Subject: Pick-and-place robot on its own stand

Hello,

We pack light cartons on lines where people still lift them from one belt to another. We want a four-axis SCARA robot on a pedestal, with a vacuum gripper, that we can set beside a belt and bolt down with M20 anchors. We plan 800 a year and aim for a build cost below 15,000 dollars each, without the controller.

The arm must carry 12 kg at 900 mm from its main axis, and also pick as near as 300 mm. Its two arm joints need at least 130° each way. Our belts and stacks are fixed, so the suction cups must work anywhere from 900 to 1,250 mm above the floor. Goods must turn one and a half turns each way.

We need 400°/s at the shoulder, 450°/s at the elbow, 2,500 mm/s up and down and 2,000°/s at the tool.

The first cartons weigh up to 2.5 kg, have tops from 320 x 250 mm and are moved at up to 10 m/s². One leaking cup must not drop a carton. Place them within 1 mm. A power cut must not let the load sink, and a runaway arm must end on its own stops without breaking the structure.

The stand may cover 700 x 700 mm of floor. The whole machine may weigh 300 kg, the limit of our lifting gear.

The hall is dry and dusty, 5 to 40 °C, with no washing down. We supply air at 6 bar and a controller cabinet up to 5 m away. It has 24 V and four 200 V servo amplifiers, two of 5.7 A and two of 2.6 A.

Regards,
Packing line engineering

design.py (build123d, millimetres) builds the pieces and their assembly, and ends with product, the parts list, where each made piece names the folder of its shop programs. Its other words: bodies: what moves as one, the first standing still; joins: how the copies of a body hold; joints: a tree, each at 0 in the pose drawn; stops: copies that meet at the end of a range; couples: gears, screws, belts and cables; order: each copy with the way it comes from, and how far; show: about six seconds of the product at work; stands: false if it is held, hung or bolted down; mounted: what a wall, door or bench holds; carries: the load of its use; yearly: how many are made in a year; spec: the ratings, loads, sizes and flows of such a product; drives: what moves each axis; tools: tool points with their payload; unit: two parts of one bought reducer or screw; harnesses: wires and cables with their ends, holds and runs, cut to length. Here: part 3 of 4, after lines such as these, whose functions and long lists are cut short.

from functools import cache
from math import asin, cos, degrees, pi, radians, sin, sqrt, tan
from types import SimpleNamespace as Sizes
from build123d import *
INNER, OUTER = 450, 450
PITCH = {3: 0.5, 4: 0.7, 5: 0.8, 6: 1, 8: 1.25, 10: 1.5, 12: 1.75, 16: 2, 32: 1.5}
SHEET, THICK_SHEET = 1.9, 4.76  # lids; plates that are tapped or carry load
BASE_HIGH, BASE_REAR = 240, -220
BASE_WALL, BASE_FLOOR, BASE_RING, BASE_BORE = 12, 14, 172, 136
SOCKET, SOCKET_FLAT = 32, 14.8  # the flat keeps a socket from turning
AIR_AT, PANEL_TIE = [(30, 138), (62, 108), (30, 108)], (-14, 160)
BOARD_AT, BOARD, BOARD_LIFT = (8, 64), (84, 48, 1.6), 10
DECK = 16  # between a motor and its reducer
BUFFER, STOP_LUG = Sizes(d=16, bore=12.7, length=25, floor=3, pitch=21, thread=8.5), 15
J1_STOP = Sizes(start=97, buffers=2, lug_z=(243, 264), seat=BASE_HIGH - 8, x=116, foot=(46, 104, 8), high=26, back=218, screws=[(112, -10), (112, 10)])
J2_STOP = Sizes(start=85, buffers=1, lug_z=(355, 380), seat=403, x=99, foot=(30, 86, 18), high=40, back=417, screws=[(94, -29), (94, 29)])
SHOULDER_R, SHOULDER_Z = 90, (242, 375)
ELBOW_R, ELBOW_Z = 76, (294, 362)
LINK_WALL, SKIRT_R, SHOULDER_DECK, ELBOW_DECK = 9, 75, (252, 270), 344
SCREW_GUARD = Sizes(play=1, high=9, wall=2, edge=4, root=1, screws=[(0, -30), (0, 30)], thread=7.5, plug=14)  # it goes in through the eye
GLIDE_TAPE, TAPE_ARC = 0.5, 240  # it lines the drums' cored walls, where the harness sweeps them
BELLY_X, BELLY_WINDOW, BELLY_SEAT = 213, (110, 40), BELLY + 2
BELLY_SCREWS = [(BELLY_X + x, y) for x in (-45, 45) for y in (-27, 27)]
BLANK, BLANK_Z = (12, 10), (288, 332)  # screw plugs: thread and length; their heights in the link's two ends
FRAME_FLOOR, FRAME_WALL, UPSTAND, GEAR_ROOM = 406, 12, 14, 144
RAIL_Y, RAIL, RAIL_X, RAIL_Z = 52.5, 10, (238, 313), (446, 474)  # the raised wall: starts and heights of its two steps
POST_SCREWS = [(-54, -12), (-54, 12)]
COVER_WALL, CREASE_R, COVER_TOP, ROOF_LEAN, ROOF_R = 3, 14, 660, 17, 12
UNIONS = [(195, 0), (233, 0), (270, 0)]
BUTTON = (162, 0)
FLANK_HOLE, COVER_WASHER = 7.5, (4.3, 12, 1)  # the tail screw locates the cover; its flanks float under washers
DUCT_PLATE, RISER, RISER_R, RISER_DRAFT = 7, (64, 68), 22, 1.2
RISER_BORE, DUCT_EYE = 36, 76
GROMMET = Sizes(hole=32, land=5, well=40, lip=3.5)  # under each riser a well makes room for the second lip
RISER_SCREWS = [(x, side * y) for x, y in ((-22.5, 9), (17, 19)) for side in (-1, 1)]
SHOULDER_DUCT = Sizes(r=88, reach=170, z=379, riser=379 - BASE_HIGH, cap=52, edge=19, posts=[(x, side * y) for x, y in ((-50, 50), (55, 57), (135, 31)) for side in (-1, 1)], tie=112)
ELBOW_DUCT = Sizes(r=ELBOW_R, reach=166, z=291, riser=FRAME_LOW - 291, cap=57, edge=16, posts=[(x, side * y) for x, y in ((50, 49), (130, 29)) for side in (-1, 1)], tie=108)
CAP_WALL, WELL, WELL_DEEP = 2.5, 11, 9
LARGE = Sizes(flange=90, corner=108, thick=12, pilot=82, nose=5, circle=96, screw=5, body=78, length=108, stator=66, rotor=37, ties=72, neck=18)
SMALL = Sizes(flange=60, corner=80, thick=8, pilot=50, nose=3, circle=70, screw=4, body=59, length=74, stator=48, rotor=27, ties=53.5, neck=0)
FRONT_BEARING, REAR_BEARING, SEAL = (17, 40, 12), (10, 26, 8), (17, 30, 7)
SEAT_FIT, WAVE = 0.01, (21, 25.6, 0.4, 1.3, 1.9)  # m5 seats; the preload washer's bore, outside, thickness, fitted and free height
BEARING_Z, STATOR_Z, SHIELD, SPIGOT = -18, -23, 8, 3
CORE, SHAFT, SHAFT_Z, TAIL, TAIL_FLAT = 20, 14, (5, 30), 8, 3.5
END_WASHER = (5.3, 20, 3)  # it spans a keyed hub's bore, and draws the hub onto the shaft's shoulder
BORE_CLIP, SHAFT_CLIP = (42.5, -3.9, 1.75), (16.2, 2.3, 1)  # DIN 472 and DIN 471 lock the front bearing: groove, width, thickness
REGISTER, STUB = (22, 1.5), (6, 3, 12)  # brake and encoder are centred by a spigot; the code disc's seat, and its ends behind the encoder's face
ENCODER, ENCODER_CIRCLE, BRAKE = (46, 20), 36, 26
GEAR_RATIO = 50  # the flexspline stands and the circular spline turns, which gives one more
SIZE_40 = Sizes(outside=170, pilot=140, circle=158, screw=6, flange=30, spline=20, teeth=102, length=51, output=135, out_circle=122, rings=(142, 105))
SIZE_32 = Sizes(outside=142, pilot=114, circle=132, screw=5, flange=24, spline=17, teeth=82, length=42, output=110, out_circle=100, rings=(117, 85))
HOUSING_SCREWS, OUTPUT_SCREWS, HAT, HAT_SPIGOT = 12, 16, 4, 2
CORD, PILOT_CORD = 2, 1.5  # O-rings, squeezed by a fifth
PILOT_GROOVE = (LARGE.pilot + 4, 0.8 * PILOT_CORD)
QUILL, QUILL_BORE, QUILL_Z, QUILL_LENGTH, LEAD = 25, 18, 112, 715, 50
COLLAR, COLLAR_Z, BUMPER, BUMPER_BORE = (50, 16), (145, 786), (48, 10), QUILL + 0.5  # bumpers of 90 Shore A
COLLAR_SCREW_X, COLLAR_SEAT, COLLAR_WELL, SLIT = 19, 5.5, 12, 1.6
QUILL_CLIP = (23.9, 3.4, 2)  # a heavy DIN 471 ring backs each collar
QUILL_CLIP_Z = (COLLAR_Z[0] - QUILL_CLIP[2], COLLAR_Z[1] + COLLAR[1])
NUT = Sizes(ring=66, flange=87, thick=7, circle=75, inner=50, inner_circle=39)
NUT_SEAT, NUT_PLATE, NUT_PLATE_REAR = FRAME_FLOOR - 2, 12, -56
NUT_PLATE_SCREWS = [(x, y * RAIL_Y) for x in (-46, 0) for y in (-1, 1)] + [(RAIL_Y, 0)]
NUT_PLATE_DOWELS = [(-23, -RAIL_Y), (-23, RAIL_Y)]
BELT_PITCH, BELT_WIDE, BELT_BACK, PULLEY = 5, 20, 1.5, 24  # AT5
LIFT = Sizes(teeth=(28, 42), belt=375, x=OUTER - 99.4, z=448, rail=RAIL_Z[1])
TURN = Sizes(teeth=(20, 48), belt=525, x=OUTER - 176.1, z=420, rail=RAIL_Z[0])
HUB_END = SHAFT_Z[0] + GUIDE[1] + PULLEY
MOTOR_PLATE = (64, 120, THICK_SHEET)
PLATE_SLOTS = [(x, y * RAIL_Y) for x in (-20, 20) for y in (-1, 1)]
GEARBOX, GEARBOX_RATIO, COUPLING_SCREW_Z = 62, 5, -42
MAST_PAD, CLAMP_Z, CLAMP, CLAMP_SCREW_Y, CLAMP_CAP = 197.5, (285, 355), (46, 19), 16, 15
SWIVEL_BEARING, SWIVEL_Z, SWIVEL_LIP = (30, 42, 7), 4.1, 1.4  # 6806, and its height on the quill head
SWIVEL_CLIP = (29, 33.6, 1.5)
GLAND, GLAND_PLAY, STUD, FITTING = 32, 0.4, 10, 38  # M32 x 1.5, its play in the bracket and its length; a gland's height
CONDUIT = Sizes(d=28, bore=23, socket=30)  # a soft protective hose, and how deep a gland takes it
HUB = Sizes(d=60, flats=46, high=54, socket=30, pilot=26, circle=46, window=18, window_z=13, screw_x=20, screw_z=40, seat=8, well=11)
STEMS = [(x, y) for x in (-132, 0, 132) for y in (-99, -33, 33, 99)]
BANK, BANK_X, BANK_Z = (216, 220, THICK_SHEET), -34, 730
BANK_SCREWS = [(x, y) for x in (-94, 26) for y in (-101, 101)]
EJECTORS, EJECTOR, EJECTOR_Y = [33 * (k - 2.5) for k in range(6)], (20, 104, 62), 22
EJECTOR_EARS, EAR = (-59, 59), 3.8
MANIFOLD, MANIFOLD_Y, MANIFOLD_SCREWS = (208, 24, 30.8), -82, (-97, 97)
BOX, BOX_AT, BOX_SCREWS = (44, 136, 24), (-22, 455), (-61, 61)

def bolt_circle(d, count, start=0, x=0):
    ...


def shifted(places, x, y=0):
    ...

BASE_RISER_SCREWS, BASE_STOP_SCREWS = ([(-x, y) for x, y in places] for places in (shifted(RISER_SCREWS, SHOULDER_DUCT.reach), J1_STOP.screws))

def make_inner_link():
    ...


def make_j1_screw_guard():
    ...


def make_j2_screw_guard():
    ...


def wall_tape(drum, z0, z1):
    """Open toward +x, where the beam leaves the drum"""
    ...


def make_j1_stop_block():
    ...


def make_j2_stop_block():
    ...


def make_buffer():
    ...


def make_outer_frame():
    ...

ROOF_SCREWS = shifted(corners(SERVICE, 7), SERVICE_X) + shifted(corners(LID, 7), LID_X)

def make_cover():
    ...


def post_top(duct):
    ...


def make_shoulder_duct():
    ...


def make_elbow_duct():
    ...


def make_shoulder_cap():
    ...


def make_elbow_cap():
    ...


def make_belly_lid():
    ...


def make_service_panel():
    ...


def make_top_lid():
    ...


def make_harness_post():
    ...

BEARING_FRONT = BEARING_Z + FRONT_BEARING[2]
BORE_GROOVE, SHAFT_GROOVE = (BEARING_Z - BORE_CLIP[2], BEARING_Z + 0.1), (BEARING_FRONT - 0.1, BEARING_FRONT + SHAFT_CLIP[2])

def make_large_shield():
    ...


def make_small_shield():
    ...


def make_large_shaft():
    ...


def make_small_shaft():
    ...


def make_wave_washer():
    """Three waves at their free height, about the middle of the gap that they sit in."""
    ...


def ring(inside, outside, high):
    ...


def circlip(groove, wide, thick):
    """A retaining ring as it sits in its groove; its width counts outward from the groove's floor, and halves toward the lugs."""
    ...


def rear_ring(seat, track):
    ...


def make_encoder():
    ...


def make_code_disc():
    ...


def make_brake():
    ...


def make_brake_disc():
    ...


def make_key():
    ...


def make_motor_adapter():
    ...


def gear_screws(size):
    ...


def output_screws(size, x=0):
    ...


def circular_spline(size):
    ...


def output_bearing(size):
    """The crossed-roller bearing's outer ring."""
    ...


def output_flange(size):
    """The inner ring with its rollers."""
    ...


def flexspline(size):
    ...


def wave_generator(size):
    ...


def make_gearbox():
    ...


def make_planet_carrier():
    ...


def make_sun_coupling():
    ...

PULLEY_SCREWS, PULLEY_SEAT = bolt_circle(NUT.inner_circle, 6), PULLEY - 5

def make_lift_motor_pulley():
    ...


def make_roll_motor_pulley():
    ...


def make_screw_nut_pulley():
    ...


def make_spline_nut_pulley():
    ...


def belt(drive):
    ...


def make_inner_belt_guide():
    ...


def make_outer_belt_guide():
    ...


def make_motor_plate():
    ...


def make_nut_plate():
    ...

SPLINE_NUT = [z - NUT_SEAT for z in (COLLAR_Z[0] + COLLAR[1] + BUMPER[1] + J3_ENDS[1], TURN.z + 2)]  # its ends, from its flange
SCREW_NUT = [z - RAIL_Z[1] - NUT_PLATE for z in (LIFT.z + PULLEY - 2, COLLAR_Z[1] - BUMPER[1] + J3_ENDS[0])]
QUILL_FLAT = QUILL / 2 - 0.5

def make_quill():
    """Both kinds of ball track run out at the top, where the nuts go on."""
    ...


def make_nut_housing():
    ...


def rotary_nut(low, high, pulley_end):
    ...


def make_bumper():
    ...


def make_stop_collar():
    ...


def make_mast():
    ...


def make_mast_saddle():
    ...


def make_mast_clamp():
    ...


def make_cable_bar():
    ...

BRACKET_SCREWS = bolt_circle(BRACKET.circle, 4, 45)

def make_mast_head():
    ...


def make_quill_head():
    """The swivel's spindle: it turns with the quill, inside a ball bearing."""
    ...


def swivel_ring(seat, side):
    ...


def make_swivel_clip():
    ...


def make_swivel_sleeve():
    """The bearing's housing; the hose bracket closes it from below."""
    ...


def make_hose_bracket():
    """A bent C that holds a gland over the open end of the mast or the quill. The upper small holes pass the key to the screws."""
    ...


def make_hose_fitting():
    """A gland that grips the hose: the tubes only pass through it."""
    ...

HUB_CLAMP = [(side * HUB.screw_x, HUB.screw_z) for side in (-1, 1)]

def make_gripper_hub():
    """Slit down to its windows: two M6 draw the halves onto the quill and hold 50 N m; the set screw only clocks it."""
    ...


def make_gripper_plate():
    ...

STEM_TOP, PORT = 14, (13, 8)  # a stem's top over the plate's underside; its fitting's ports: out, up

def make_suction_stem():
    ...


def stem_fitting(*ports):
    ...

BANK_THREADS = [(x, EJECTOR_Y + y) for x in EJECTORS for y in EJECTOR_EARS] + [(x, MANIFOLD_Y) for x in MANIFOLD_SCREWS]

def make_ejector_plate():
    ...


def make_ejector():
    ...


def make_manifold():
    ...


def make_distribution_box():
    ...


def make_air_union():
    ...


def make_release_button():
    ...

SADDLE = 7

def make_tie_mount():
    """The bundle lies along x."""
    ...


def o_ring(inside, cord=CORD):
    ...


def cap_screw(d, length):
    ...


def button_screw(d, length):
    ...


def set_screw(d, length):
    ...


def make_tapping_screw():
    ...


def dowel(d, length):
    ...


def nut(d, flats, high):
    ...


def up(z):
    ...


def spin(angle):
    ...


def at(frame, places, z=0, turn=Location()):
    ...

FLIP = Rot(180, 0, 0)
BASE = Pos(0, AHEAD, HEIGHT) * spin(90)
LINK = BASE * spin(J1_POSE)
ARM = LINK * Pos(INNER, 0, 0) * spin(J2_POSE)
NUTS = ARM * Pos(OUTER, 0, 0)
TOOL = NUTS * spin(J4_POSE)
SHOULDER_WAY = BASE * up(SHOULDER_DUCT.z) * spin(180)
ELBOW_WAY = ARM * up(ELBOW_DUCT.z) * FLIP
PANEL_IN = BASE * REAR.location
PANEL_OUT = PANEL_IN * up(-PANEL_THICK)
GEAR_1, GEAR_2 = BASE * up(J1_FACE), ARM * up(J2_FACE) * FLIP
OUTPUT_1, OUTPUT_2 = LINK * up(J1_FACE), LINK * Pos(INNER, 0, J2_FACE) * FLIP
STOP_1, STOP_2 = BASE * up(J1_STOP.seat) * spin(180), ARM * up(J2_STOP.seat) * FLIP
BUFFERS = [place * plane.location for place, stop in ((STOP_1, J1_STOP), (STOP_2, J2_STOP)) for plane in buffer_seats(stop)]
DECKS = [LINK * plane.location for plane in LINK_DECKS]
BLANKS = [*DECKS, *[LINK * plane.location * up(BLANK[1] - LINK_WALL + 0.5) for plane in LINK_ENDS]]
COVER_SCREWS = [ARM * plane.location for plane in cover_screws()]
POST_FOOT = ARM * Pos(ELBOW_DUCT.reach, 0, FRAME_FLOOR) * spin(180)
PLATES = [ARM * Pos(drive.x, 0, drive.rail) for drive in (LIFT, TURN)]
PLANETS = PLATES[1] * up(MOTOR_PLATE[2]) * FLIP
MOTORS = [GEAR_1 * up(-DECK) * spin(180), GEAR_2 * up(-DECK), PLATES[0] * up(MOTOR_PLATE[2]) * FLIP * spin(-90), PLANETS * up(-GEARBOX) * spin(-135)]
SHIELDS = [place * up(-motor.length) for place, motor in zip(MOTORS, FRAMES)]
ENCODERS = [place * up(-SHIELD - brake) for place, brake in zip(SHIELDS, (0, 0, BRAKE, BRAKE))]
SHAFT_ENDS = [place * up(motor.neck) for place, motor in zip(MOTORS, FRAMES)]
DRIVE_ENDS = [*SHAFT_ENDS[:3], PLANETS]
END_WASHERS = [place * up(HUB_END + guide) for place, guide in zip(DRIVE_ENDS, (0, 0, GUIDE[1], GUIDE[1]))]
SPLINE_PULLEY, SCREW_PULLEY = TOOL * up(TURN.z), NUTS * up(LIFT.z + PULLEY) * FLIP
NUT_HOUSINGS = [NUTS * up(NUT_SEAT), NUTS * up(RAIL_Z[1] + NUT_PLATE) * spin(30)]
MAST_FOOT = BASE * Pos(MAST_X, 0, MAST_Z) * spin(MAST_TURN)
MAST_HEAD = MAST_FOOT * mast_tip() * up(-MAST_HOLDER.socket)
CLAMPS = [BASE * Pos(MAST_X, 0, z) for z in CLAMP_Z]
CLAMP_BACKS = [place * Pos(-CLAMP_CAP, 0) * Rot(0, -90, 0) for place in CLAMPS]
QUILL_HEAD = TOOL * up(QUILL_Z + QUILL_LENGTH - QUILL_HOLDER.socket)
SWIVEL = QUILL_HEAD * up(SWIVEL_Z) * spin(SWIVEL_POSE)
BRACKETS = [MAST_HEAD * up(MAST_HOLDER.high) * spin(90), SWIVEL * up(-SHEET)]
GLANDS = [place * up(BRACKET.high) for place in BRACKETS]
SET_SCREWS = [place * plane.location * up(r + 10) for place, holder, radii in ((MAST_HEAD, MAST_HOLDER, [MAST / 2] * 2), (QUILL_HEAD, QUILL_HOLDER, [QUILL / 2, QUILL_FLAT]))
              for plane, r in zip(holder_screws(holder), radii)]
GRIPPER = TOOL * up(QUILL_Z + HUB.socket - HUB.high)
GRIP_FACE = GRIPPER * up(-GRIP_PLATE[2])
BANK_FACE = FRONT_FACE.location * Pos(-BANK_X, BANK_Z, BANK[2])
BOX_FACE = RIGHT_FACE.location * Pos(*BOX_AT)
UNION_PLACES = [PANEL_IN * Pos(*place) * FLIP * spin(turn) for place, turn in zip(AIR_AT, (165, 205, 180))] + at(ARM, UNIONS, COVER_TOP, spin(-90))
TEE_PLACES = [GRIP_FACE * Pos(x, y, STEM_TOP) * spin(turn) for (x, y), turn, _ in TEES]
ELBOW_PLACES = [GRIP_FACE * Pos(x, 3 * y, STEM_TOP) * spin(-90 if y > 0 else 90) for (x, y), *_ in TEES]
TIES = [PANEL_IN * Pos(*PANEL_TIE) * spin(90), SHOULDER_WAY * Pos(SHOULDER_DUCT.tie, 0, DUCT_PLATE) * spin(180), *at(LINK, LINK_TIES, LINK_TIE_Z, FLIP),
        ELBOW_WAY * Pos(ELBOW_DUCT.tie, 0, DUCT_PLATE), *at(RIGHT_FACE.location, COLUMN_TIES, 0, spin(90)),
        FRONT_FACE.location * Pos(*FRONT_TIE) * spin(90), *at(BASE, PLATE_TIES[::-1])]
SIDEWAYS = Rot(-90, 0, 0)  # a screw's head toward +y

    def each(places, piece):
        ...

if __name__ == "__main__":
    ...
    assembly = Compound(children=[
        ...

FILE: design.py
        *each([place * up(11) for place in SHIELDS[2:]], ring(CORE + 0.04, SMALL.rotor, SMALL.length - 38)),  # Small rotor
        *each(MOTORS[:2], make_large_shaft()),  # Large motor shaft
        *each(MOTORS[2:], make_small_shaft()),  # Small motor shaft
        *each([place * up(BEARING_Z) for place in MOTORS], ring(FRONT_BEARING[0], 24.4, FRONT_BEARING[2])),  # Front bearing inner
        *each([place * up(BEARING_Z) for place in MOTORS], ring(24.8, *FRONT_BEARING[1:])),  # Front bearing outer
        *each([place * up(BORE_GROOVE[0]) for place in MOTORS], circlip(*BORE_CLIP)),  # Bore circlip
        *each([place * up(BEARING_FRONT) for place in MOTORS], circlip(*SHAFT_CLIP)),  # Shaft circlip
        *each([place * up(SPIGOT - REAR_BEARING[2]) for place in SHIELDS], rear_ring(REAR_BEARING[0], 15.1)),  # Rear bearing inner
        *each([place * up(SPIGOT - REAR_BEARING[2]) for place in SHIELDS], rear_ring(REAR_BEARING[1], 15.5)),  # Rear bearing outer
        *each([place * up(SPIGOT - REAR_BEARING[2] - WAVE[3]) for place in SHIELDS], make_wave_washer()),  # Wave washer
        *each([place * up(SPIGOT - SEAL[2]) for place in MOTORS[:2]], ring(SEAL[0], SEAL[1] + 0.2, SEAL[2])),  # Shaft seal
        *each([place * up(PILOT_GROOVE[1] / 2) for place in MOTORS[:2]], o_ring(LARGE.pilot, PILOT_CORD)),  # Motor seal
        *each(SHIELDS[:2], make_large_shield()),  # Large motor shield
        *each(SHIELDS[2:], make_small_shield()),  # Small motor shield
        *each([p for place in SHIELDS[:2] for p in at(place, bolt_circle(LARGE.ties, 4, 45), -SHIELD, FLIP)], cap_screw(3, 16)),  # Shield screw
        SHIELDS[2] * up(-SHIELD) * make_brake(),  # Brake-1
        SHIELDS[2] * up(-SHIELD) * make_brake_disc(),  # Brake disc-1
        SHIELDS[3] * up(-SHIELD) * make_brake(),  # Roll brake-1
        SHIELDS[3] * up(-SHIELD) * make_brake_disc(),  # Roll brake disc-1
        *each([p for place in ENCODERS[2:] for p in at(place, bolt_circle(SMALL.ties, 4, 45), 0, FLIP)], cap_screw(3, 40)),  # Brake screw
        *each(ENCODERS, make_encoder()),  # Encoder
        *each(ENCODERS, make_code_disc()),  # Code disc
        *each([place * up(-STUB[2] - 2) * FLIP for place in ENCODERS], cap_screw(3, 8)),  # Code disc screw
        *each([p for place in ENCODERS for p in at(place, bolt_circle(ENCODER_CIRCLE, 2, 90), -ENCODER[1], FLIP)], cap_screw(3, 25)),  # Encoder screw
        *each([*SHAFT_ENDS, PLANETS], make_key()),  # Key
        *each(END_WASHERS, ring(*END_WASHER)),  # End washer
        *each([place * up(END_WASHER[2]) for place in END_WASHERS], cap_screw(5, 12)),  # End screw
        *each([p for place in MOTORS[:2] for p in at(place, bolt_circle(LARGE.circle, 4, 45), -LARGE.thick, FLIP)], cap_screw(5, 20)),  # Large motor screw
        *each([p for place in (*MOTORS[2:], PLANETS) for p in at(place, bolt_circle(SMALL.circle, 4, 45), -SMALL.thick, FLIP)], cap_screw(4, 14)),  # Small motor screw
        GEAR_1 * up(-DECK) * make_motor_adapter(),  # Motor adapter-1

        OUTPUT_1 * circular_spline(SIZE_40),  # J1 circular spline-1
        GEAR_1 * output_bearing(SIZE_40),  # J1 output bearing-1
        OUTPUT_1 * output_flange(SIZE_40),  # J1 output flange-1
        GEAR_1 * flexspline(SIZE_40),  # J1 flexspline-1
        MOTORS[0] * up(DECK) * wave_generator(SIZE_40),  # J1 wave generator-1
        GEAR_1 * up(0.4 * CORD) * o_ring(SIZE_40.rings[0]),  # J1 housing seal-1
        OUTPUT_1 * up(SIZE_40.length - 0.4 * CORD) * o_ring(SIZE_40.rings[1]),  # J1 output seal-1
        *each(at(GEAR_1, gear_screws(SIZE_40), SIZE_40.flange), cap_screw(6, 60)),  # J1 housing screw
        *each(at(LINK, output_screws(SIZE_40), SHOULDER_DECK[1] - 2), cap_screw(6, 45)),  # J1 output screw
        STOP_1 * make_j1_stop_block(),  # J1 stop block-1
        STOP_2 * make_j2_stop_block(),  # J2 stop block-1
        *each(at(BASE, BASE_STOP_SCREWS, J1_STOP.back, FLIP) + at(ARM, J2_STOP.screws, J2_STOP.back), cap_screw(10, 30)),  # Stop screw
        *each(BUFFERS, make_buffer()),  # Buffer
        *each([place * up(BUFFER.floor) for place in BUFFERS], button_screw(4, 10)),  # Buffer screw
        *each(BLANKS, set_screw(*BLANK)),  # Screw plug
        LINK * make_inner_link(),  # Inner link-1
        DECKS[0] * make_j1_screw_guard(),  # J1 screw guard-1
        DECKS[1] * make_j2_screw_guard(),  # J2 screw guard-1
        *each([p for place in DECKS for p in at(place, SCREW_GUARD.screws, SCREW_GUARD.wall)], button_screw(4, 8)),  # Guard screw
        LINK * wall_tape(SHOULDER_R, SHOULDER_DECK[1], SHOULDER_Z[1] - LINK_WALL),  # J1 wall tape-1
        LINK * Pos(INNER, 0) * spin(180) * wall_tape(ELBOW_R, ELBOW_Z[0] + LINK_WALL, ELBOW_DECK),  # J2 wall tape-1
        LINK * up(BELLY_SEAT - SHEET) * make_belly_lid(),  # Belly lid-1
        *each(at(LINK, BELLY_SCREWS, BELLY_SEAT - SHEET, FLIP), button_screw(4, 10)),  # Lid screw
        OUTPUT_2 * circular_spline(SIZE_32),  # J2 circular spline-1
        GEAR_2 * output_bearing(SIZE_32),  # J2 output bearing-1
        OUTPUT_2 * output_flange(SIZE_32),  # J2 output flange-1
        GEAR_2 * flexspline(SIZE_32),  # J2 flexspline-1
        MOTORS[1] * up(DECK) * wave_generator(SIZE_32),  # J2 wave generator-1
        GEAR_2 * up(0.4 * CORD) * o_ring(SIZE_32.rings[0]),  # J2 housing seal-1
        OUTPUT_2 * up(SIZE_32.length - 0.4 * CORD) * o_ring(SIZE_32.rings[1]),  # J2 output seal-1
        *each(at(GEAR_2, gear_screws(SIZE_32), SIZE_32.flange), cap_screw(5, 35)),  # J2 housing screw
        *each(at(LINK, output_screws(SIZE_32, INNER), ELBOW_DECK + 2, FLIP), cap_screw(5, 40)),  # J2 output screw
        ARM * make_outer_frame(),  # Outer frame-1
        *each(PLATES, make_motor_plate()),  # Motor plate
        *each([p for place in PLATES for p in at(place, PLATE_SLOTS, MOTOR_PLATE[2])], ring(5.3, 10, 1)),  # Plate washer
        *each([p for place in PLATES for p in at(place, PLATE_SLOTS, MOTOR_PLATE[2] + 1)], cap_screw(5, 16)),  # Plate screw
        PLANETS * make_gearbox(),  # Gearbox-1
        PLANETS * make_planet_carrier(),  # Planet carrier-1
        MOTORS[3] * up(GEARBOX) * make_sun_coupling(),  # Sun coupling-1
        MOTORS[3] * Pos(-SHAFT / 2 - 6, 0, GEARBOX + COUPLING_SCREW_Z) * Rot(0, -90, 0) * set_screw(5, 6),  # Coupling screw-1
        *each([place * up(SHAFT_Z[0]) for place in DRIVE_ENDS[2:]], make_inner_belt_guide()),  # Inner belt guide
        *each([place * up(HUB_END) for place in DRIVE_ENDS[2:]], make_outer_belt_guide()),  # Outer belt guide
        MOTORS[2] * up(HUB_END - PULLEY) * make_lift_motor_pulley(),  # Lift motor pulley-1
        PLANETS * up(HUB_END - PULLEY) * make_roll_motor_pulley(),  # Roll motor pulley-1
        SCREW_PULLEY * make_screw_nut_pulley(),  # Screw nut pulley-1
        SPLINE_PULLEY * make_spline_nut_pulley(),  # Spline nut pulley-1
        *each([p for place in (SPLINE_PULLEY, SCREW_PULLEY) for p in at(place, PULLEY_SCREWS, PULLEY_SEAT)], cap_screw(4, 25)),  # Pulley screw
        ARM * up(LIFT.z + 2) * belt(LIFT),  # Lift belt-1
        ARM * up(TURN.z + 2) * belt(TURN),  # Roll belt-1
        *each(NUT_HOUSINGS, make_nut_housing()),  # Nut housing
        *each([p for place in NUT_HOUSINGS for p in at(place, bolt_circle(NUT.circle, 6), NUT.thick)], cap_screw(5, 16)),  # Nut screw
        TOOL * up(NUT_SEAT) * rotary_nut(*SPLINE_NUT, SPLINE_NUT[1]),  # Spline nut-1
        NUTS * up(RAIL_Z[1] + NUT_PLATE) * rotary_nut(*SCREW_NUT, SCREW_NUT[0]),  # Screw nut-1
        NUTS * up(RAIL_Z[1]) * make_nut_plate(),  # Nut plate-1
        *each(at(NUTS, NUT_PLATE_DOWELS, RAIL_Z[1] - 8), dowel(4, 16)),  # Nut plate dowel
        *each(at(NUTS, NUT_PLATE_SCREWS, RAIL_Z[1] + NUT_PLATE), cap_screw(5, 20)),  # Nut plate screw
        TOOL * up(QUILL_Z) * make_quill(),  # Quill-1
        *each([TOOL * up(z) for z in COLLAR_Z], make_stop_collar()),  # Stop collar
        *each([TOOL * Pos(COLLAR_SCREW_X, -COLLAR_SEAT, z + COLLAR[1] / 2) * Rot(90, 0, 0) for z in COLLAR_Z], cap_screw(5, 16)),  # Collar screw
        *each([TOOL * up(z) for z in QUILL_CLIP_Z], circlip(*QUILL_CLIP)),  # Quill circlip
        *each([TOOL * up(COLLAR_Z[0] + COLLAR[1]), TOOL * up(COLLAR_Z[1] - BUMPER[1])], make_bumper()),  # Bumper
        POST_FOOT * make_harness_post(),  # Harness post-1
        *each(at(POST_FOOT, POST_SCREWS, THICK_SHEET), button_screw(4, 12)),  # Post screw
        ARM * make_cover(),  # Cover-1
        *each(COVER_SCREWS[1:], ring(*COVER_WASHER)),  # Cover washer
        *each([COVER_SCREWS[0], *[place * up(COVER_WASHER[2]) for place in COVER_SCREWS[1:]]], button_screw(4, 12)),  # Cover screw
        ARM * up(COVER_TOP) * make_service_panel(),  # Service panel-1
        ARM * up(COVER_TOP) * make_top_lid(),  # Top lid-1
        *each(at(ARM, ROOF_SCREWS, COVER_TOP + SHEET), make_tapping_screw()),  # Roof screw
        *each(UNION_PLACES, make_air_union()),  # Air union
        ARM * Pos(*BUTTON, COVER_TOP) * make_release_button(),  # Release button-1
        *each(at(PANEL_OUT, AIR_AT, 0, FLIP) + at(ARM, UNIONS + [BUTTON], COVER_TOP + SHEET), nut(10, 16, 5)),  # Panel nut
        SHOULDER_WAY * make_shoulder_duct(),  # Shoulder duct-1
        SHOULDER_WAY * make_shoulder_cap(),  # Shoulder cap-1
        ELBOW_WAY * make_elbow_duct(),  # Elbow duct-1
        ELBOW_WAY * make_elbow_cap(),  # Elbow cap-1
        *each(at(BASE, BASE_RISER_SCREWS, BASE_HIGH - BASE_WALL, FLIP), cap_screw(5, 25)),  # Shoulder duct screw
        *each(at(ARM, shifted(RISER_SCREWS, ELBOW_DUCT.reach), FRAME_FLOOR), cap_screw(5, 20)),  # Elbow duct screw
        *each([p for way, duct in ((SHOULDER_WAY, SHOULDER_DUCT), (ELBOW_WAY, ELBOW_DUCT)) for p in at(way, duct.posts, post_top(duct) + CAP_WALL)], cap_screw(4, 10)),  # Cap screw
        *each(TIES, make_tie_mount()),  # Tie mount
        TIES[0] * up(2) * button_screw(4, 6),  # Panel tie screw-1
        *each([place * up(2) for place in TIES[1:]], button_screw(4, 8)),  # Tie screw
        MAST_FOOT * make_mast(),  # Mast-1
        *each(CLAMPS, make_mast_saddle()),  # Mast saddle
        *each([place * spin(180) for place in CLAMPS], make_mast_clamp()),  # Mast clamp
        CLAMP_BACKS[1] * make_cable_bar(),  # Cable bar-1
        *each([CLAMP_BACKS[0] * Pos(0, y * CLAMP_SCREW_Y) for y in (-1, 1)], cap_screw(5, 60)),  # Mast screw
        *each([CLAMP_BACKS[1] * Pos(0, y * CLAMP_SCREW_Y, THICK_SHEET) for y in (-1, 1)], cap_screw(5, 65)),  # Bar screw
        MAST_HEAD * make_mast_head(),  # Mast head-1
        QUILL_HEAD * make_quill_head(),  # Quill head-1
        *each(GLANDS, make_hose_fitting()),  # Hose fitting
        *each([place * up(-SHEET - 4) for place in GLANDS], nut(GLAND, 36, 4)),  # Gland nut
        *each(BRACKETS, make_hose_bracket()),  # Hose bracket
        *each(at(BRACKETS[0], BRACKET_SCREWS, SHEET) + at(BRACKETS[1], BRACKET_SCREWS, 0, FLIP), button_screw(3, 8)),  # Bracket screw
        SWIVEL * swivel_ring(SWIVEL_BEARING[0], -1),  # Swivel bearing inner-1
        SWIVEL * swivel_ring(SWIVEL_BEARING[1], 1),  # Swivel bearing outer-1
        SWIVEL * up(-SWIVEL_CLIP[2]) * make_swivel_clip(),  # Swivel clip-1
        SWIVEL * make_swivel_sleeve(),  # Swivel sleeve-1
        *each(SET_SCREWS, set_screw(6, 10)),  # Set screw
        GRIPPER * Pos(0, QUILL_FLAT + 10, HUB.screw_z) * SIDEWAYS * set_screw(6, 10),  # Set screw-5
        *each(at(GRIPPER * Plane.XZ.location, HUB_CLAMP, HUB.seat), cap_screw(6, 25)),  # Hub clamp screw
        GRIPPER * make_gripper_hub(),  # Gripper hub-1
        GRIP_FACE * make_gripper_plate(),  # Gripper plate-1
        *each(at(GRIP_FACE, bolt_circle(HUB.circle, 4, 45), 0, FLIP), cap_screw(6, 20)),  # Hub screw
        *each(at(GRIP_FACE, STEMS), make_suction_stem()),  # Suction stem
        *each(at(GRIPPER, STEMS), nut(10, 16, 5)),  # Stem nut
        *each(TEE_PLACES, stem_fitting(Plane.YZ, Plane.YZ.rotated((0, 0, 90)))),  # Stem tee
        *each(ELBOW_PLACES, stem_fitting(Plane.YZ)),  # Stem elbow
        BANK_FACE * up(-BANK[2]) * make_ejector_plate(),  # Ejector plate-1
        *each(at(BANK_FACE, BANK_SCREWS), button_screw(6, 12)),  # Bank screw
        *each(at(BANK_FACE, [(x, EJECTOR_Y) for x in EJECTORS]), make_ejector()),  # Ejector
        *each(at(BANK_FACE, BANK_THREADS[:-2], EAR), button_screw(4, 8)),  # Ejector screw
        BANK_FACE * Pos(0, MANIFOLD_Y) * make_manifold(),  # Manifold-1
        *each(at(BANK_FACE, BANK_THREADS[-2:], MANIFOLD[2]), cap_screw(4, 35)),  # Manifold screw
        BOX_FACE * make_distribution_box(),  # Distribution box-1
        *each(at(BOX_FACE, [(0, y) for y in BOX_SCREWS], BOX[2] - 7), cap_screw(4, 25)),  # Box screw
    ])


# ---- The product
def point(frame, x=0, y=0, z=0):
    return [round(v, 2) for v in (frame * Pos(x, y, z)).position]


def way(frame, x=0, y=0, z=1):
    return [round(v, 5) for v in ((frame * Pos(x, y, z)).position - frame.position).normalized()]


def copies(name, count, first=1):
    return [f"{name}-{k}" for k in range(first, first + count)]


def made(name, material, finish, **more):
    return {name: {"folder": name.lower().replace(" ", "_"), "material": material, "finish": finish, **more}}


def bought(name, finish, material, grams, *threads):
    return {"bought": name, "finish": finish, "material": material, "grams": grams, **({"threads": list(threads)} if threads else {})}


def threads(d, z0, z1, places=((0, 0),), male=False, pitch=None):
    return [{"male": male, "d": d, "pitch": pitch or PITCH[d], "from": [x, y, z0], "to": [x, y, z1]} for x, y in places]


def put(names, direction=(0, 0, 1), travel=40):
    return {"put": [names] if isinstance(names, str) else names, "from": list(direction), "travel": travel}


UP, DOWN = (0, 0, 1), (0, 0, -1)
YELLOW, BLACK, WHITE = "#e6c50f", "#1d1e24", "#ecebe4"
# The foundry solution-treats and ages the castings to T6 before they are milled, as their cast step orders
STEEL, SHEET_STEEL, ALLOY, SHEET_ALLOY, CASTING, HARD = "mild steel S235", "steel DC01", "aluminium 6061-T6", "aluminium 5052-H32", "aluminium A356", "bearing steel 100Cr6"
SCREW_SPLINE = "ball screw spline 25 x 50 lead, hollow, with two rotary nuts"
LARGE_SERVO = "frameless servo motor 66 x 81, 200 V 1000 W, 3.2 N m"
SMALL_SERVO = "frameless servo motor 48 x 47, 200 V 400 W, 1.3 N m"
PLANETARY = "planetary gearbox, frame 60, ratio 5, 16 N m"
ABSOLUTE = "absolute encoder 5 V, 22 bit, battery-backed"
SPRING_BRAKE = "spring-applied brake 24 V 8 W, 3 N m"
LIGHT_BRAKE = "spring-applied brake 24 V 8 W, 1.5 N m"  # 18 N m on the quill, within the roll belt's 24
THIN_BEARING = "deep-groove ball bearing 6806-ZZ, 30 x 42 x 7, with non-contact shields"

PIECES = {}
for names, material, finish in [
    (["Floor plate", "Column", "Gusset", "Top gusset", "Top plate"], STEEL, WHITE + " paint"),
    (["Base", "Shoulder duct"], CASTING, BLACK + " paint"),
    (["Inner link", "Outer frame", "Elbow duct"], CASTING, YELLOW + " paint"),
    (["Cover", "Elbow cap"], "ABS V0", YELLOW + " plastic"),
    (["Shoulder cap"], "ABS V0", "#2b2d35 plastic"),
    (["Bottom lid"], SHEET_STEEL, BLACK + " paint"),
    (["Belly lid", "Top lid"], SHEET_STEEL, YELLOW + " paint"),
    (["Service panel"], SHEET_STEEL, "dark grey paint"),
    (["Inner belt guide", "Outer belt guide", "Hose bracket"], SHEET_STEEL, "zinc steel"),
    (["Motor plate", "Harness post", "Ejector plate", "Buffer"], STEEL, "zinc steel"),
    (["Rear panel", "Cable bar"], STEEL, BLACK + " paint"),
    (["Mast"], "structural steel S355", BLACK + " paint"),
    (["Large motor shaft", "Small motor shaft"], "steel C45", "steel"),
    (["Stop collar", "J1 stop block"], "steel C45", "blackened steel"),
    (["J2 stop block"], "steel C45", YELLOW + " paint"),
    (["Large motor housing", "Small motor housing", "Large motor shield", "Small motor shield", "Mast saddle", "Mast clamp", "Mast head"], ALLOY, "black anodised aluminium"),
    (["Motor adapter", "Nut plate", "Lift motor pulley", "Roll motor pulley", "Screw nut pulley", "Spline nut pulley", "Quill head", "Swivel sleeve", "Gripper hub"], ALLOY, "aluminium"),
    (["Gripper plate"], SHEET_ALLOY, "aluminium"),
    (["J1 screw guard", "J2 screw guard"], "acetal (POM)", "white plastic"),
    (["Bumper"], "rubber NBR", "black rubber"),
    (["Encoder board"], "FR4", "green"),
]:
    for name in names:
        PIECES |= made(name, material, finish)
for joint, size, title, grams in (("J1", SIZE_40, 40, (900, 1600, 1200, 400, 1000)), ("J2", SIZE_32, 32, (500, 950, 620, 280, 590))):
    unit, ring_top = f"strain wave reducer, hat type, size {title}, ratio {GEAR_RATIO}, with crossed-roller bearing", size.length - size.spline
    PIECES |= {f"{joint} circular spline": bought(unit, "steel", "ductile iron", grams[0]),
               f"{joint} output bearing": bought(unit, "blackened steel", HARD, grams[1]),
               f"{joint} output flange": bought(unit, "steel", HARD, grams[2], *threads(size.screw, ring_top, ring_top - 14, output_screws(size))),
               f"{joint} flexspline": bought(unit, "steel", "alloy steel 42CrMo4", grams[3]),
               f"{joint} wave generator": bought(unit, "steel", HARD, grams[4]),
               f"{joint} housing seal": {"bought": f"ORING {size.rings[0]}x{CORD}"},
               f"{joint} output seal": {"bought": f"ORING {size.rings[1]}x{CORD}"}}
# The screws of motors, reducers, belt drives, quill, stops, guards, gripper and mast go in with medium threadlocker; those of the stop blocks are of class 12.9
PIECES |= {name: {"bought": size, "finish": "blackened steel"} for name, size in {
    "Foot bolt": "ISO4762 M16x45", "Lid screw": "ISO7380 M4x10", "Board screw": "ISO4762 M3x6", "Shield screw": "ISO4762 M3x16",
    "Brake screw": "ISO4762 M3x40", "Encoder screw": "ISO4762 M3x25", "End screw": "ISO4762 M5x12", "Large motor screw": "ISO4762 M5x20",
    "Small motor screw": "ISO4762 M4x14", "J1 housing screw": "ISO4762 M6x60", "J1 output screw": "ISO4762 M6x45",
    "J2 housing screw": "ISO4762 M5x35", "J2 output screw": "ISO4762 M5x40", "Plate screw": "ISO4762 M5x16", "Pulley screw": "ISO4762 M4x25",
    "Nut screw": "ISO4762 M5x16", "Nut plate screw": "ISO4762 M5x20", "Collar screw": "ISO4762 M5x16", "Post screw": "ISO7380 M4x12",
    "Cover screw": "ISO7380 M4x12", "Shoulder duct screw": "ISO4762 M5x25", "Elbow duct screw": "ISO4762 M5x20", "Cap screw": "ISO4762 M4x10",
    "Tie screw": "ISO7380 M4x8", "Mast screw": "ISO4762 M5x60", "Set screw": "ISO4026 M6x10", "Coupling screw": "ISO4026 M5x6", "Hub screw": "ISO4762 M6x20",
    "Bank screw": "ISO7380 M6x12", "Ejector screw": "ISO7380 M4x8", "Manifold screw": "ISO4762 M4x35", "Box screw": "ISO4762 M4x25",
    "Panel screw": "ISO7380 M4x12", "Panel tie screw": "ISO7380 M4x6", "Bar screw": "ISO4762 M5x65", "Hub clamp screw": "ISO4762 M6x25",
    "Guard screw": "ISO7380 M4x8", "Bracket screw": "ISO7380 M3x8",
    "Stop screw": "ISO4762 M10x30", "Buffer screw": "ISO7380 M4x10", "Code disc screw": "ISO4762 M3x8", "Screw plug": "ISO4026 M12x10"}.items()}
PIECES |= {name: {"bought": size} for name, size in {
    "Foot dowel": "ISO2338 8x30", "Nut plate dowel": "ISO2338 4x16", "Foot washer": "ISO7089 M16", "Plate washer": "ISO7089 M5",
    "Motor seal": f"ORING {LARGE.pilot}x{PILOT_CORD}", "Panel earth screw": "ISO4762 M4x6",
    "Earth washer": "ISO7089 M4", "Earth screw": "ISO4762 M4x10", "Roof screw": "TAPPING 2.9x9.5", "Panel nut": "ISO4035 M10x1", "Stem nut": "ISO4035 M10x1",
    "Front bearing inner": "BEARING 6203", "Front bearing outer": "BEARING 6203", "Rear bearing inner": "BEARING 6000", "Rear bearing outer": "BEARING 6000"}.items()}
PIECES |= {
    "Large stator": bought(LARGE_SERVO, "copper", "electrical steel M270-35A", 1350),
    "Large rotor": bought(LARGE_SERVO, "dark grey paint", "steel C45", 400),
    "Small stator": bought(SMALL_SERVO, "copper", "electrical steel M270-35A", 400),
    "Small rotor": bought(SMALL_SERVO, "dark grey paint", "steel C45", 70),
    "Shaft seal": bought("radial shaft seal 17 x 30 x 7", "black rubber", "rubber NBR", 6),
    "Wave washer": {**bought("wave washer {0} x {1} x {2}, {4} high when free, preload for bearing 6000".format(*WAVE), "blackened steel", "spring steel", 0.5), "flexible": True},
    **{f"{joint} wall tape": {**bought(f"self-adhesive UHMW-PE glide tape, {GLIDE_TAPE} thick", "white plastic", "HDPE", grams), "flexible": True}
       for joint, grams in (("J1", 14), ("J2", 4))},
    "Earth lock washer": bought("serrated lock washer DIN 6798 A 4.3", "zinc steel", "spring steel", 0.2),
    "Bore circlip": {**bought("circlip DIN 472 40 x 1.75", "blackened steel", "spring steel", 5), "flexible": True},
    "Shaft circlip": {**bought("circlip DIN 471 17 x 1", "blackened steel", "spring steel", 0.9), "flexible": True},
    "Quill circlip": {**bought("circlip DIN 471 25 x 2, heavy type", "blackened steel", "spring steel", 4), "flexible": True},
    "Cover washer": bought("wide washer ISO 7093 4.3 x 12 x 1", "zinc steel", STEEL, 0.8),
    "Eye liner": bought(f"grooved rubber cable grommet for a {DUCT_EYE} hole in a {DUCT_PLATE} wall", "black rubber", "rubber NBR", 12),
    "Grommet": bought(f"grooved rubber cable grommet for a {GROMMET.hole} hole in a {GROMMET.land} wall", "black rubber", "rubber NBR", 4),
    "Encoder": bought(ABSOLUTE, "#c0281e plastic", "PBT-GF30", 60),
    "Code disc": bought(ABSOLUTE, "steel", "stainless steel 304", 10),
    **{name: bought(unit, "zinc steel", STEEL, 350, *threads(3, -BRAKE, 8 - BRAKE, bolt_circle(ENCODER_CIRCLE, 2, 90)))
       for name, unit in (("Brake", SPRING_BRAKE), ("Roll brake", LIGHT_BRAKE))},
    "Brake disc": bought(SPRING_BRAKE, "steel", STEEL, 35),
    "Roll brake disc": bought(LIGHT_BRAKE, "steel", STEEL, 35),
    "Key": bought("parallel key DIN 6885 A 5 x 5 x 22", "steel", "steel C45", 4),
    "End washer": bought("shaft end washer {} x {} x {}, hardened to 35 HRC".format(*END_WASHER), "blackened steel", "steel C45", 7),
    "Gearbox": bought(PLANETARY, "blackened steel", "steel C45", 600, *threads(4, -GEARBOX, 10 - GEARBOX, bolt_circle(SMALL.circle, 4))),
    "Planet carrier": bought(PLANETARY, "steel", "alloy steel 42CrMo4", 210, *threads(5, SHAFT_Z[1], SHAFT_Z[1] - 12)),
    "Sun coupling": bought(PLANETARY, "steel", "alloy steel 42CrMo4", 90,
                           {"male": False, "d": 5, "pitch": PITCH[5], "from": [-SHAFT, 0, COUPLING_SCREW_Z], "to": [-SHAFT / 2, 0, COUPLING_SCREW_Z]}),
    "Lift belt": bought(f"toothed belt {BELT_WIDE} AT5 {LIFT.belt}", "black rubber", "TPU", 25),
    "Roll belt": bought(f"toothed belt {BELT_WIDE} AT5 {TURN.belt}", "black rubber", "TPU", 35),
    "Quill": bought(SCREW_SPLINE, "steel", "hardened shaft steel", 1250),
    "Nut housing": bought(SCREW_SPLINE, "steel", HARD, 310),
    "Spline nut": bought(SCREW_SPLINE, "steel", HARD, 520, *threads(4, SPLINE_NUT[1], SPLINE_NUT[1] - 10, PULLEY_SCREWS)),
    "Screw nut": bought(SCREW_SPLINE, "steel", HARD, 760, *threads(4, SCREW_NUT[0], SCREW_NUT[0] + 10, PULLEY_SCREWS)),
    "Levelling screw": bought("levelling screw M16 x 75 with pad", "zinc steel", STEEL, 180, *threads(16, 0, 58, male=True)),
    "Socket": bought("round panel socket, 23 pins, 300 V 13 A, keyed", "nickel", "zinc", 60, *threads(SOCKET, 0, 12, male=True, pitch=1.5), *threads(28, -4, -18, male=True, pitch=1)),
    "Socket nut": bought("lock nut M32 x 1.5", "nickel", "brass C360", 11, *threads(SOCKET, 0, 4, pitch=1.5)),
    "Plug": bought("round cable plug, 23 pins, 300 V 13 A, keyed, with screen clamp", "black paint", "zinc", 130, *threads(28, -7, -18, pitch=1)),
    "Air union": bought("bulkhead push-in elbow, 4 mm, M10 x 1", "nickel", "brass C360", 22, *threads(10, 0, 14, male=True, pitch=1)),
    "Release button": bought("push button 24 V 1 A, M10 x 1, with plug socket", "light grey plastic", "PA6", 10, *threads(10, 0, 8, male=True, pitch=1)),
    "Battery": bought("lithium backup battery 6 V 2.4 Ah, in a panel case with lid and leads", "black plastic", "ABS", 70),
    "Spacer": bought("hexagon spacer M3 x 10", "brass", "brass C360", 2, *threads(3, 0, -4, male=True), *threads(3, BOARD_LIFT, 3)),
    "Tie mount": bought("screw-on cable tie mount", "black plastic", "PA6", 1),
    "Hose fitting": bought(f"gland for protective hose {CONDUIT.d}, M32 x 1.5", "black plastic", "PA6", 22, *threads(GLAND, 0, -STUD, male=True)),
    "Gland nut": bought("lock nut M32 x 1.5", "black plastic", "PA6", 2, *threads(GLAND, 0, 4)),
    "Swivel bearing inner": bought(THIN_BEARING, "steel", HARD, 12),
    "Swivel bearing outer": bought(THIN_BEARING, "steel", HARD, 14),
    "Swivel clip": {**bought("snap ring SW 30 x 1.5, a circlip without lugs", "blackened steel", "spring steel", 2.6), "flexible": True},
    # The twelve cups hold 180 N at -60 kPa: this gripper is rated for 3 kg of light goods at 10 m/s2; the 12 kg are the robot's, at the hub
    "Suction stem": bought("sprung suction stem M10 x 1 with 18 mm bellows cup", "black plastic", ALLOY, 45, *threads(10, 0, STEM_TOP, male=True, pitch=1), *threads(5, STEM_TOP, STEM_TOP - 6)),
    "Stem tee": bought("twin push-in elbow, 4 mm, M5", "light grey plastic", "brass C360", 6, *threads(5, 0, -4, male=True)),
    "Stem elbow": bought("push-in elbow, 4 mm, M5", "light grey plastic", "brass C360", 5, *threads(5, 0, -4, male=True)),
    "Ejector": bought("compact vacuum ejector 24 V 2 W with normally open supply valve, blow-off valve and vacuum switch", "#8b909a plastic", "PA6-GF30", 190),
    "Manifold": bought("air manifold, six 6 mm outlets", "black anodised aluminium", ALLOY, 390),
    "Distribution box": bought("sensor distribution box, six M8 ports, 24 V", "black plastic", "PA6-GF30", 170),
}

# The four motors, J1 to J4. J3 and J4 both have a brake: through the screw's lead, the quill's load turns either nut
BRAKES = [[], [], ["Brake-1", "Brake disc-1"], ["Roll brake-1", "Roll brake disc-1"]]
FRAME_NAMES = [("Large", 1), ("Large", 2), ("Small", 1), ("Small", 2)]
TIE_SCREWS = [copies("Shield screw", 4), copies("Shield screw", 4, 5), copies("Brake screw", 4), copies("Brake screw", 4, 5)]


def servo(k):
    """What stands and what turns in motor k, its joins, and the steps that build it."""
    (frame, i), n, front, back = FRAME_NAMES[k], k + 1, way(MOTORS[k]), way(MOTORS[k], z=-1)
    housing, winding, magnets, shield, shaft = (f"{frame} {what}-{i}" for what in ("motor housing", "stator", "rotor", "motor shield", "motor shaft"))
    (front_in, front_out), (rear_in, rear_out) = ([f"{end} bearing {race}-{n}" for race in ("inner", "outer")] for end in ("Front", "Rear"))
    seal, brake, encoder = [f"Shaft seal-{n}"] * (k < 2), BRAKES[k], [f"Encoder-{n}", f"Code disc-{n}"]
    encoder_screws, spring = copies("Encoder screw", 2, 2 * k + 1), f"Wave washer-{n}"
    bore_clip, shaft_clip, disc_screw = f"Bore circlip-{n}", f"Shaft circlip-{n}", f"Code disc screw-{n}"
    steps = [put(housing), put([front_out, front_in], back, 120), put(bore_clip, back, 120), put(winding, back, 100), put(f"@J{n} rotor", back, 180), put(shaft_clip, front, 60),
             put(spring, back, 60), put(shield, back, 60), put(brake, back, 50), put(TIE_SCREWS[k], back, 50), put(encoder, back), put([*encoder_screws, disc_screw], back),
             put(seal, front, 60), put(f"Key-{n}", way(MOTORS[k], 1, 0, 0), 60)]
    return Sizes(fixed=[housing, winding, shield, front_out, bore_clip, rear_out, spring, *seal, *brake[:1], encoder[0], *TIE_SCREWS[k], *encoder_screws],
                 turning=[shaft, magnets, front_in, shaft_clip, rear_in, *brake[1:], encoder[1], disc_screw, f"Key-{n}"], by=[winding, magnets],
                 joins=[[winding, housing, "glue"], [magnets, shaft, "glue"], [front_out, housing, "press"], [front_in, shaft, "press"],
                        [rear_in, shaft, "press"], *[[s, housing, "press"] for s in seal]],
                 groups=[{"group": f"J{n} rotor", "steps": [put(shaft), put(magnets, back, 140), put([rear_out, rear_in], back, 70)]},
                         {"group": f"J{n} motor", "steps": [step for step in steps if step["put"]]}])


SERVOS = [servo(k) for k in range(4)]
GEARS = [[f"{joint} {what}-1" for what in ("flexspline", "output bearing", "output flange", "circular spline")] for joint in ("J1", "J2")]
BACK, INWARD, FRONT = way(PANEL_IN, z=-1), way(PANEL_IN), way(BANK_FACE)

BODIES = {
    "base": ["Floor plate-1", "Base-1"],

    "inner link": ["Inner link-1", *GEARS[0][2:], *GEARS[1][2:], "J1 output seal-1", "J2 output seal-1", *copies("J1 output screw", OUTPUT_SCREWS),
                   *copies("J2 output screw", OUTPUT_SCREWS), *copies("Screw plug", 4), "Belly lid-1", *copies("Lid screw", 4, 7), *copies("Tie mount", 2, 3), *copies("Tie screw", 2, 2),
                   "Earth washer-3", "Earth lock washer-3", "Earth screw-2", "J1 screw guard-1", "J2 screw guard-1", *copies("Guard screw", 4), "J1 wall tape-1", "J2 wall tape-1"],
    "outer link": ["Outer frame-1", *GEARS[1][:2], "J2 housing seal-1", *copies("J2 housing screw", HOUSING_SCREWS), *[c for motor in SERVOS[1:] for c in motor.fixed],
                   *copies("Large motor screw", 4, 5), *copies("Small motor screw", 12), *copies("Motor plate", 2), *copies("Plate screw", 8), "Gearbox-1",
                   *copies("Plate washer", 8), "Motor seal-2", "Grommet-2", "Eye liner-2", *copies("Earth washer", 4, 4), *copies("Earth lock washer", 4, 4), *copies("Earth screw", 4, 3),
                   "J2 stop block-1", *copies("Stop screw", 2, 3), *copies("Buffer", 2, 5), *copies("Buffer screw", 2, 5), *copies("Cover washer", 4),
                   "Lift belt-1", "Roll belt-1", *copies("Nut housing", 2), *copies("Nut screw", 12), "Nut plate-1", *copies("Nut plate dowel", 2),
                   *copies("Nut plate screw", 5), "Harness post-1", *copies("Post screw", 2), "Cover-1", *copies("Cover screw", 5), "Service panel-1", "Top lid-1",
                   *copies("Roof screw", 8), *copies("Air union", 3, 4), "Release button-1", *copies("Panel nut", 4, 4), "Elbow duct-1", "Elbow cap-1",
                   *copies("Elbow duct screw", 4), *copies("Cap screw", 4, 7), "Tie mount-5", "Tie screw-4"],
    "spline nut": ["Spline nut-1", "Spline nut pulley-1", *copies("Pulley screw", 6)],
    "quill": ["Quill-1", *copies("Stop collar", 2), *copies("Collar screw", 2), *copies("Bumper", 2), "Quill head-1", "Swivel bearing inner-1", "Swivel clip-1", *copies("Set screw", 3, 3),
              *copies("Quill circlip", 2), *copies("Hub clamp screw", 2),
              "Gripper hub-1", "Gripper plate-1", *copies("Hub screw", 4), *copies("Suction stem", 12), *copies("Stem nut", 12), *copies("Stem tee", 6), *copies("Stem elbow", 6)],
    "swivel": ["Swivel sleeve-1", "Swivel bearing outer-1", "Hose bracket-2", *copies("Bracket screw", 4, 5), "Hose fitting-2", "Gland nut-2"],
    "screw nut": ["Screw nut-1", "Screw nut pulley-1", *copies("Pulley screw", 6, 7)],
    "J1 rotor": [*SERVOS[0].turning, "J1 wave generator-1", "End washer-1", "End screw-1"],
    "J2 rotor": [*SERVOS[1].turning, "J2 wave generator-1", "End washer-2", "End screw-2"],
    "J3 rotor": [*SERVOS[2].turning, "Lift motor pulley-1", "Inner belt guide-1", "Outer belt guide-1", "End washer-3", "End screw-3"],
    "J4 pinion": ["Planet carrier-1", "Key-5", "Roll motor pulley-1", "Inner belt guide-2", "Outer belt guide-2", "End washer-4", "End screw-4"],
    "J4 rotor": [*SERVOS[3].turning, "Sun coupling-1", "Coupling screw-1"],
}

ORDER = [
    put("Floor plate-1"), put("Column-1"), *[put(f"Gusset-{k + 1}", way(spin(90 * k), 1, 0, 0), 220) for k in range(4)], put("Top plate-1"),
    *[put(f"Top gusset-{k + 1}", way(spin(90 * k), 1, 0, 0), 80) for k in range(4)],
    put(copies("Levelling screw", 4)), put(copies("Foot dowel", 2)),
    *[group for motor in SERVOS for group in motor.groups],
    {"group": "J1 drive", "steps": [put("Motor adapter-1"), put("Motor seal-1", DOWN), put("@J1 motor", DOWN), put(copies("Large motor screw", 4), DOWN, 150)]},
    *[{"group": f"{joint} stop", "steps": [put(f"{joint} stop block-1"), *[put(f"{what}-{n}", way(BUFFERS[n - 1])) for n in numbers for what in ("Buffer", "Buffer screw")]]}
      for joint, numbers in (("J1", (1, 2, 3, 4)), ("J2", (5, 6)))],
    {"group": "lift drive", "steps": [put("Motor plate-1"), put("@J3 motor"), put(copies("Small motor screw", 4), UP, 160), put("Inner belt guide-1", DOWN),
                                      put("Lift motor pulley-1", DOWN), put("Lift belt-1", DOWN), put("Outer belt guide-1", DOWN), put("End washer-3", DOWN), put("End screw-3", DOWN)]},
    {"group": "roll drive", "steps": [put("Motor plate-2"), put(["Gearbox-1", "Planet carrier-1", "Sun coupling-1"]), put(copies("Small motor screw", 4, 9), UP, 80),
                                      put("@J4 motor"), put(copies("Small motor screw", 4, 5), UP, 140), put("Coupling screw-1", way(MOTORS[3], -1, 0, 0)), put("Key-5", way(PLANETS, 1, 0, 0), 60),
                                      put("Inner belt guide-2", DOWN), put("Roll motor pulley-1", DOWN), put("Roll belt-1", DOWN), put("Outer belt guide-2", DOWN),
                                      put("End washer-4", DOWN), put("End screw-4", DOWN)]},
    {"group": "outer link", "steps": [
        put("Outer frame-1"), put(["Grommet-2", "Motor seal-2"]), put("@J2 motor", UP, 80), put(copies("Large motor screw", 4, 5), UP, 150),
        put("J2 housing seal-1", DOWN, 50), put(GEARS[1], DOWN, 60), put(copies("J2 housing screw", HOUSING_SCREWS), DOWN, 70),
        put("J2 wave generator-1", DOWN, 70), put("End washer-2", DOWN), put("End screw-2", DOWN, 50), put("@J2 stop", DOWN, 50), put(copies("Stop screw", 2, 3), UP, 60),
        put(["Nut housing-1", "Spline nut-1"], UP, 120), put(copies("Nut screw", 6), UP, 90), put("Spline nut pulley-1", UP, 70), put(copies("Pulley screw", 6), UP, 70),
        put("@roll drive", UP, 80), put("@lift drive", UP, 60),
        {"group": "screw nut", "steps": [put("Nut plate-1"), put(["Nut housing-2", "Screw nut-1"]), put(copies("Nut screw", 6, 7), UP, 80),
                                         put("Screw nut pulley-1", DOWN), put(copies("Pulley screw", 6, 7), DOWN)]},
        put(copies("Nut plate dowel", 2)), put("@screw nut"), put(copies("Nut plate screw", 5)), put(copies("Plate washer", 8)), put(copies("Plate screw", 8)),
        # The nuts are fitted on their transfer sleeves. The quill enters from below with its open tracks first and pushes these out, while the screw nut spins
        put("Quill-1", DOWN, 470), put("Bumper-1", DOWN, 70), put("Stop collar-1", DOWN, 60), put("Quill circlip-1", DOWN), put("Bumper-2", UP, 60), put("Stop collar-2", UP, 60),
        put("Quill circlip-2"), put(copies("Collar screw", 2), way(TOOL, 0, -1, 0)), put("Harness post-1", UP, 60), put(copies("Post screw", 2), UP, 60),
        put(copies("Earth washer", 4, 4)), put(copies("Earth lock washer", 4, 4)), put(copies("Earth screw", 4, 3))]},
    {"group": "rear panel", "steps": [
        put("Rear panel-1"), put(copies("Socket", 2), BACK), put(copies("Socket nut", 2), INWARD), put(copies("Air union", 3), INWARD), put(copies("Panel nut", 3), BACK),
        put(copies("Spacer", 4), INWARD), put("Encoder board-1", INWARD), put(copies("Board screw", 4), INWARD), put("Battery-1", BACK), put(copies("Board screw", 2, 5), BACK),
        put(["Earth washer-1", "Tie mount-1"], INWARD), put("Earth lock washer-1", INWARD), put(["Panel earth screw-1", "Panel tie screw-1"], INWARD)]},
    {"group": "service panel", "steps": [put("Service panel-1"), put([*copies("Air union", 3, 4), "Release button-1"], DOWN), put(copies("Panel nut", 4, 4))]},
    {"group": "robot", "steps": [
        put("Base-1"), put("@J1 stop"), put(copies("Stop screw", 2), DOWN, 270), put("@J1 drive", UP, 200), put("J1 housing seal-1"), put(GEARS[0], UP, 60),
        put(copies("J1 housing screw", HOUSING_SCREWS), UP, 100), put("J1 wave generator-1", UP, 60), put("End washer-1"), put("End screw-1"),
        put("J1 output seal-1"), put("Inner link-1", UP, 70), put(copies("J1 output screw", OUTPUT_SCREWS), UP, 160), put("J2 output seal-1"),
        *[put(f"Screw plug-{n}", way(place), 120) for n, place in enumerate(BLANKS, 1)],
        put([*copies("Tie mount", 2, 3), "Earth washer-3"], DOWN, 100), put("Earth lock washer-3", DOWN, 100), put([*copies("Tie screw", 2, 2), "Earth screw-2"], DOWN, 100),
        put("@outer link"), put(copies("J2 output screw", OUTPUT_SCREWS), DOWN, 100),
        put("J1 wall tape-1", UP, 120), put("J2 wall tape-1", DOWN, 70),
        put("J1 screw guard-1", UP, 120), put(copies("Guard screw", 2), UP, 120), put("J2 screw guard-1", DOWN, 70), put(copies("Guard screw", 2, 3), DOWN, 70),
        put("Elbow duct-1", DOWN, 60), put(copies("Elbow duct screw", 4), UP, 60), put(["Eye liner-2", "Tie mount-5"], DOWN), put("Tie screw-4", DOWN),
        put("Shoulder duct-1"), put(copies("Shoulder duct screw", 4), DOWN, 270), put(["Eye liner-1", "Tie mount-2"]), put("Tie screw-1"),
        put("Grommet-1", DOWN, 270), put("Earth washer-2", BACK, 60), put("Earth lock washer-2", BACK, 60), put("Earth screw-1", BACK, 60),
        put("@rear panel", BACK), put(copies("Panel screw", 6), BACK),
        put(["Bottom lid-1", "Belly lid-1"], DOWN), put(copies("Lid screw", 10), DOWN),
        put("Shoulder cap-1", UP, 60), put(copies("Cap screw", 6)), put("Elbow cap-1", DOWN, 60), put(copies("Cap screw", 4, 7), DOWN),
        put("Cover-1", UP, 420), *[put(f"Cover washer-{n}", way(place), 15) for n, place in enumerate(COVER_SCREWS[1:], 1)],
        *[put(f"Cover screw-{n}", way(place), 15) for n, place in enumerate(COVER_SCREWS, 1)],
        put("@service panel"), put("Top lid-1"), put(copies("Roof screw", 8))]},
    put("@robot"), put(copies("Foot washer", 4)), put(copies("Foot bolt", 4), UP, 50),
    {"group": "gripper", "steps": [put("Gripper plate-1"), put(copies("Suction stem", 12), DOWN), put(copies("Stem nut", 12)),
                                   put(copies("Stem tee", 6) + copies("Stem elbow", 6)), put("Gripper hub-1"), put(copies("Hub screw", 4), DOWN, 130)]},
    {"group": "swivel", "steps": [put("Quill head-1"),
                                  {"group": "swivel bearing", "steps": [put("Swivel sleeve-1"), put(["Swivel bearing outer-1", "Swivel bearing inner-1"], DOWN)]},
                                  put("@swivel bearing", DOWN), put("Swivel clip-1", DOWN)]},
    {"group": "quill bracket", "steps": [put("Hose bracket-2"), put("@swivel", UP, 10), put(copies("Bracket screw", 4, 5), DOWN), put("Hose fitting-2"), put("Gland nut-2", DOWN, 15)]},
    put("@gripper", DOWN, HUB.socket + 2), put("Set screw-5", way(TOOL, 0, 1, 0), 15), put(copies("Hub clamp screw", 2), way(TOOL, 0, -1, 0)),
    put("@quill bracket"), *[put(f"Set screw-{n}", way(SET_SCREWS[n - 1]), 15) for n in (3, 4)],
    put("Ejector plate-1", FRONT), put(copies("Bank screw", 4), FRONT), put([*copies("Ejector", 6), "Manifold-1"], FRONT),
    put(copies("Ejector screw", 12) + copies("Manifold screw", 2), FRONT, 90),
    put(["Distribution box-1", *copies("Tie mount", 3, 6)], (1, 0, 0)), put(copies("Box screw", 2) + copies("Tie screw", 3, 5), (1, 0, 0)),
    put("Tie mount-9", FRONT), put("Tie screw-8", FRONT), put(copies("Tie mount", 2, 10)), put(copies("Tie screw", 2, 9)),
    put(copies("Mast saddle", 2), BACK), put("Mast-1", BACK), put(copies("Mast clamp", 2), BACK), put("Cable bar-1", BACK), put(copies("Mast screw", 2) + copies("Bar screw", 2), BACK, 75),
    put("Mast head-1", way(MAST_HEAD)), *[put(f"Set screw-{n}", way(SET_SCREWS[n - 1])) for n in (1, 2)],
    put("Hose bracket-1", way(MAST_HEAD)), put(copies("Bracket screw", 4), way(MAST_HEAD), 15), put("Hose fitting-1", way(MAST_HEAD)), put("Gland nut-1", way(MAST_HEAD, z=-1), 15),
    put(copies("Plug", 2), BACK),
]


def hinge(name, on, moves, frame, **more):
    return {"name": name, "type": "hinge", "on": on, "moves": moves, "at": point(frame), "axis": UP, **more}


# ---- Electrics. The amplifiers and the stop circuit stand in the controller's own cabinet, which is left out.
# Rails: 200 V three-phase from four amplifiers, 5.7 A each to J1 and J2 and 2.6 A each to J3 and J4; the cabinet's stop button cuts them
#        24 V 0.7 A from the controller's brake output; 24 V 0.6 A from its I/O for the ejectors
#        5 V 0.4 A from the controller, fused on the encoder board; 6 V from the battery keeps the encoders' counts
#        The 5 V lose 0.05 V in 5 m of 1.5 mm2, 0.06 V in link and fuse and 0.05 V in 2.5 m of 0.2 mm2: the farthest encoder gets 4.84 V
# Motors J1 to J4, the J3 and J4 brakes and their release button: power cable, Socket-1, arm harness
# Protective earth: a pin of Socket-1 each to rear panel, base, inner link, outer frame and the J1 motor; from the outer frame to each of its three motors.
#        Every screw takes one lug, between a plain washer and a serrated lock washer
# Encoders J1 to J4, each on a serial input: signal cable, Socket-2, encoder board, a screened cable with a twisted data pair each
# Screens: pin 6 of each encoder plug, the board's mounting pads and the earthed rear panel; those of the two outer cables end on their plugs' shells
# Ejector valves and vacuum switches: a cable each to the distribution box, and its cable to the controller's I/O
TRUNK = 7.5  # the arm harness's radius
ROUND_PLUG = "M23 23"
PHASES = [("U", "red"), ("V", "white"), ("W", "black")]
ENCODER_CORES = [("+5V", "red 0.2 mm2"), ("GND", "black 0.2 mm2"), ("J{}_SD", "blue"), ("J{}_SDN", "white"), ("BACKUP", "orange"), ("SHIELD", "grey")]  # the last is the drain wire
PAIR_COLOURS = ["blue", "white", "green", "yellow", "brown", "grey", "violet", "orange"]


def end(on, by, frame, place, out=(1, 0, 0), **more):
    return {"on": on, "by": by, "at": point(frame, *place), "out": way(frame, *out), **more}


def plugged(on, by, frame, place):
    return end(on, by, frame, place, row=way(frame, 0, 1, 0), keyed="by its label and the length of its branch")


def tie(n, radius):
    return {"tie": f"Tie mount-{n}", "at": point(TIES[n - 1], z=SADDLE + radius), "along": way(TIES[n - 1], 1, 0, 0)}


def led(frame, *places):
    return [point(frame, *place) for place in places]


def covered(cover, *via):
    return {"via": list(via), "cover": cover}


def hose(first, second, d=4, kind="white PU"):
    return {"kind": f"{kind} hose", "d": d, "from": first, "to": second}


def encoder_cable(n):
    return {"kind": "4x0.08 + 2x0.2 screened twisted-pair robot cable", "d": 4.3, "from": f"board {n}", "to": f"encoder {n}",
            "cores": [[net.format(n), str(pin), str(pin), colour, 0.1] for pin, (net, colour) in enumerate(ENCODER_CORES, 1)]}
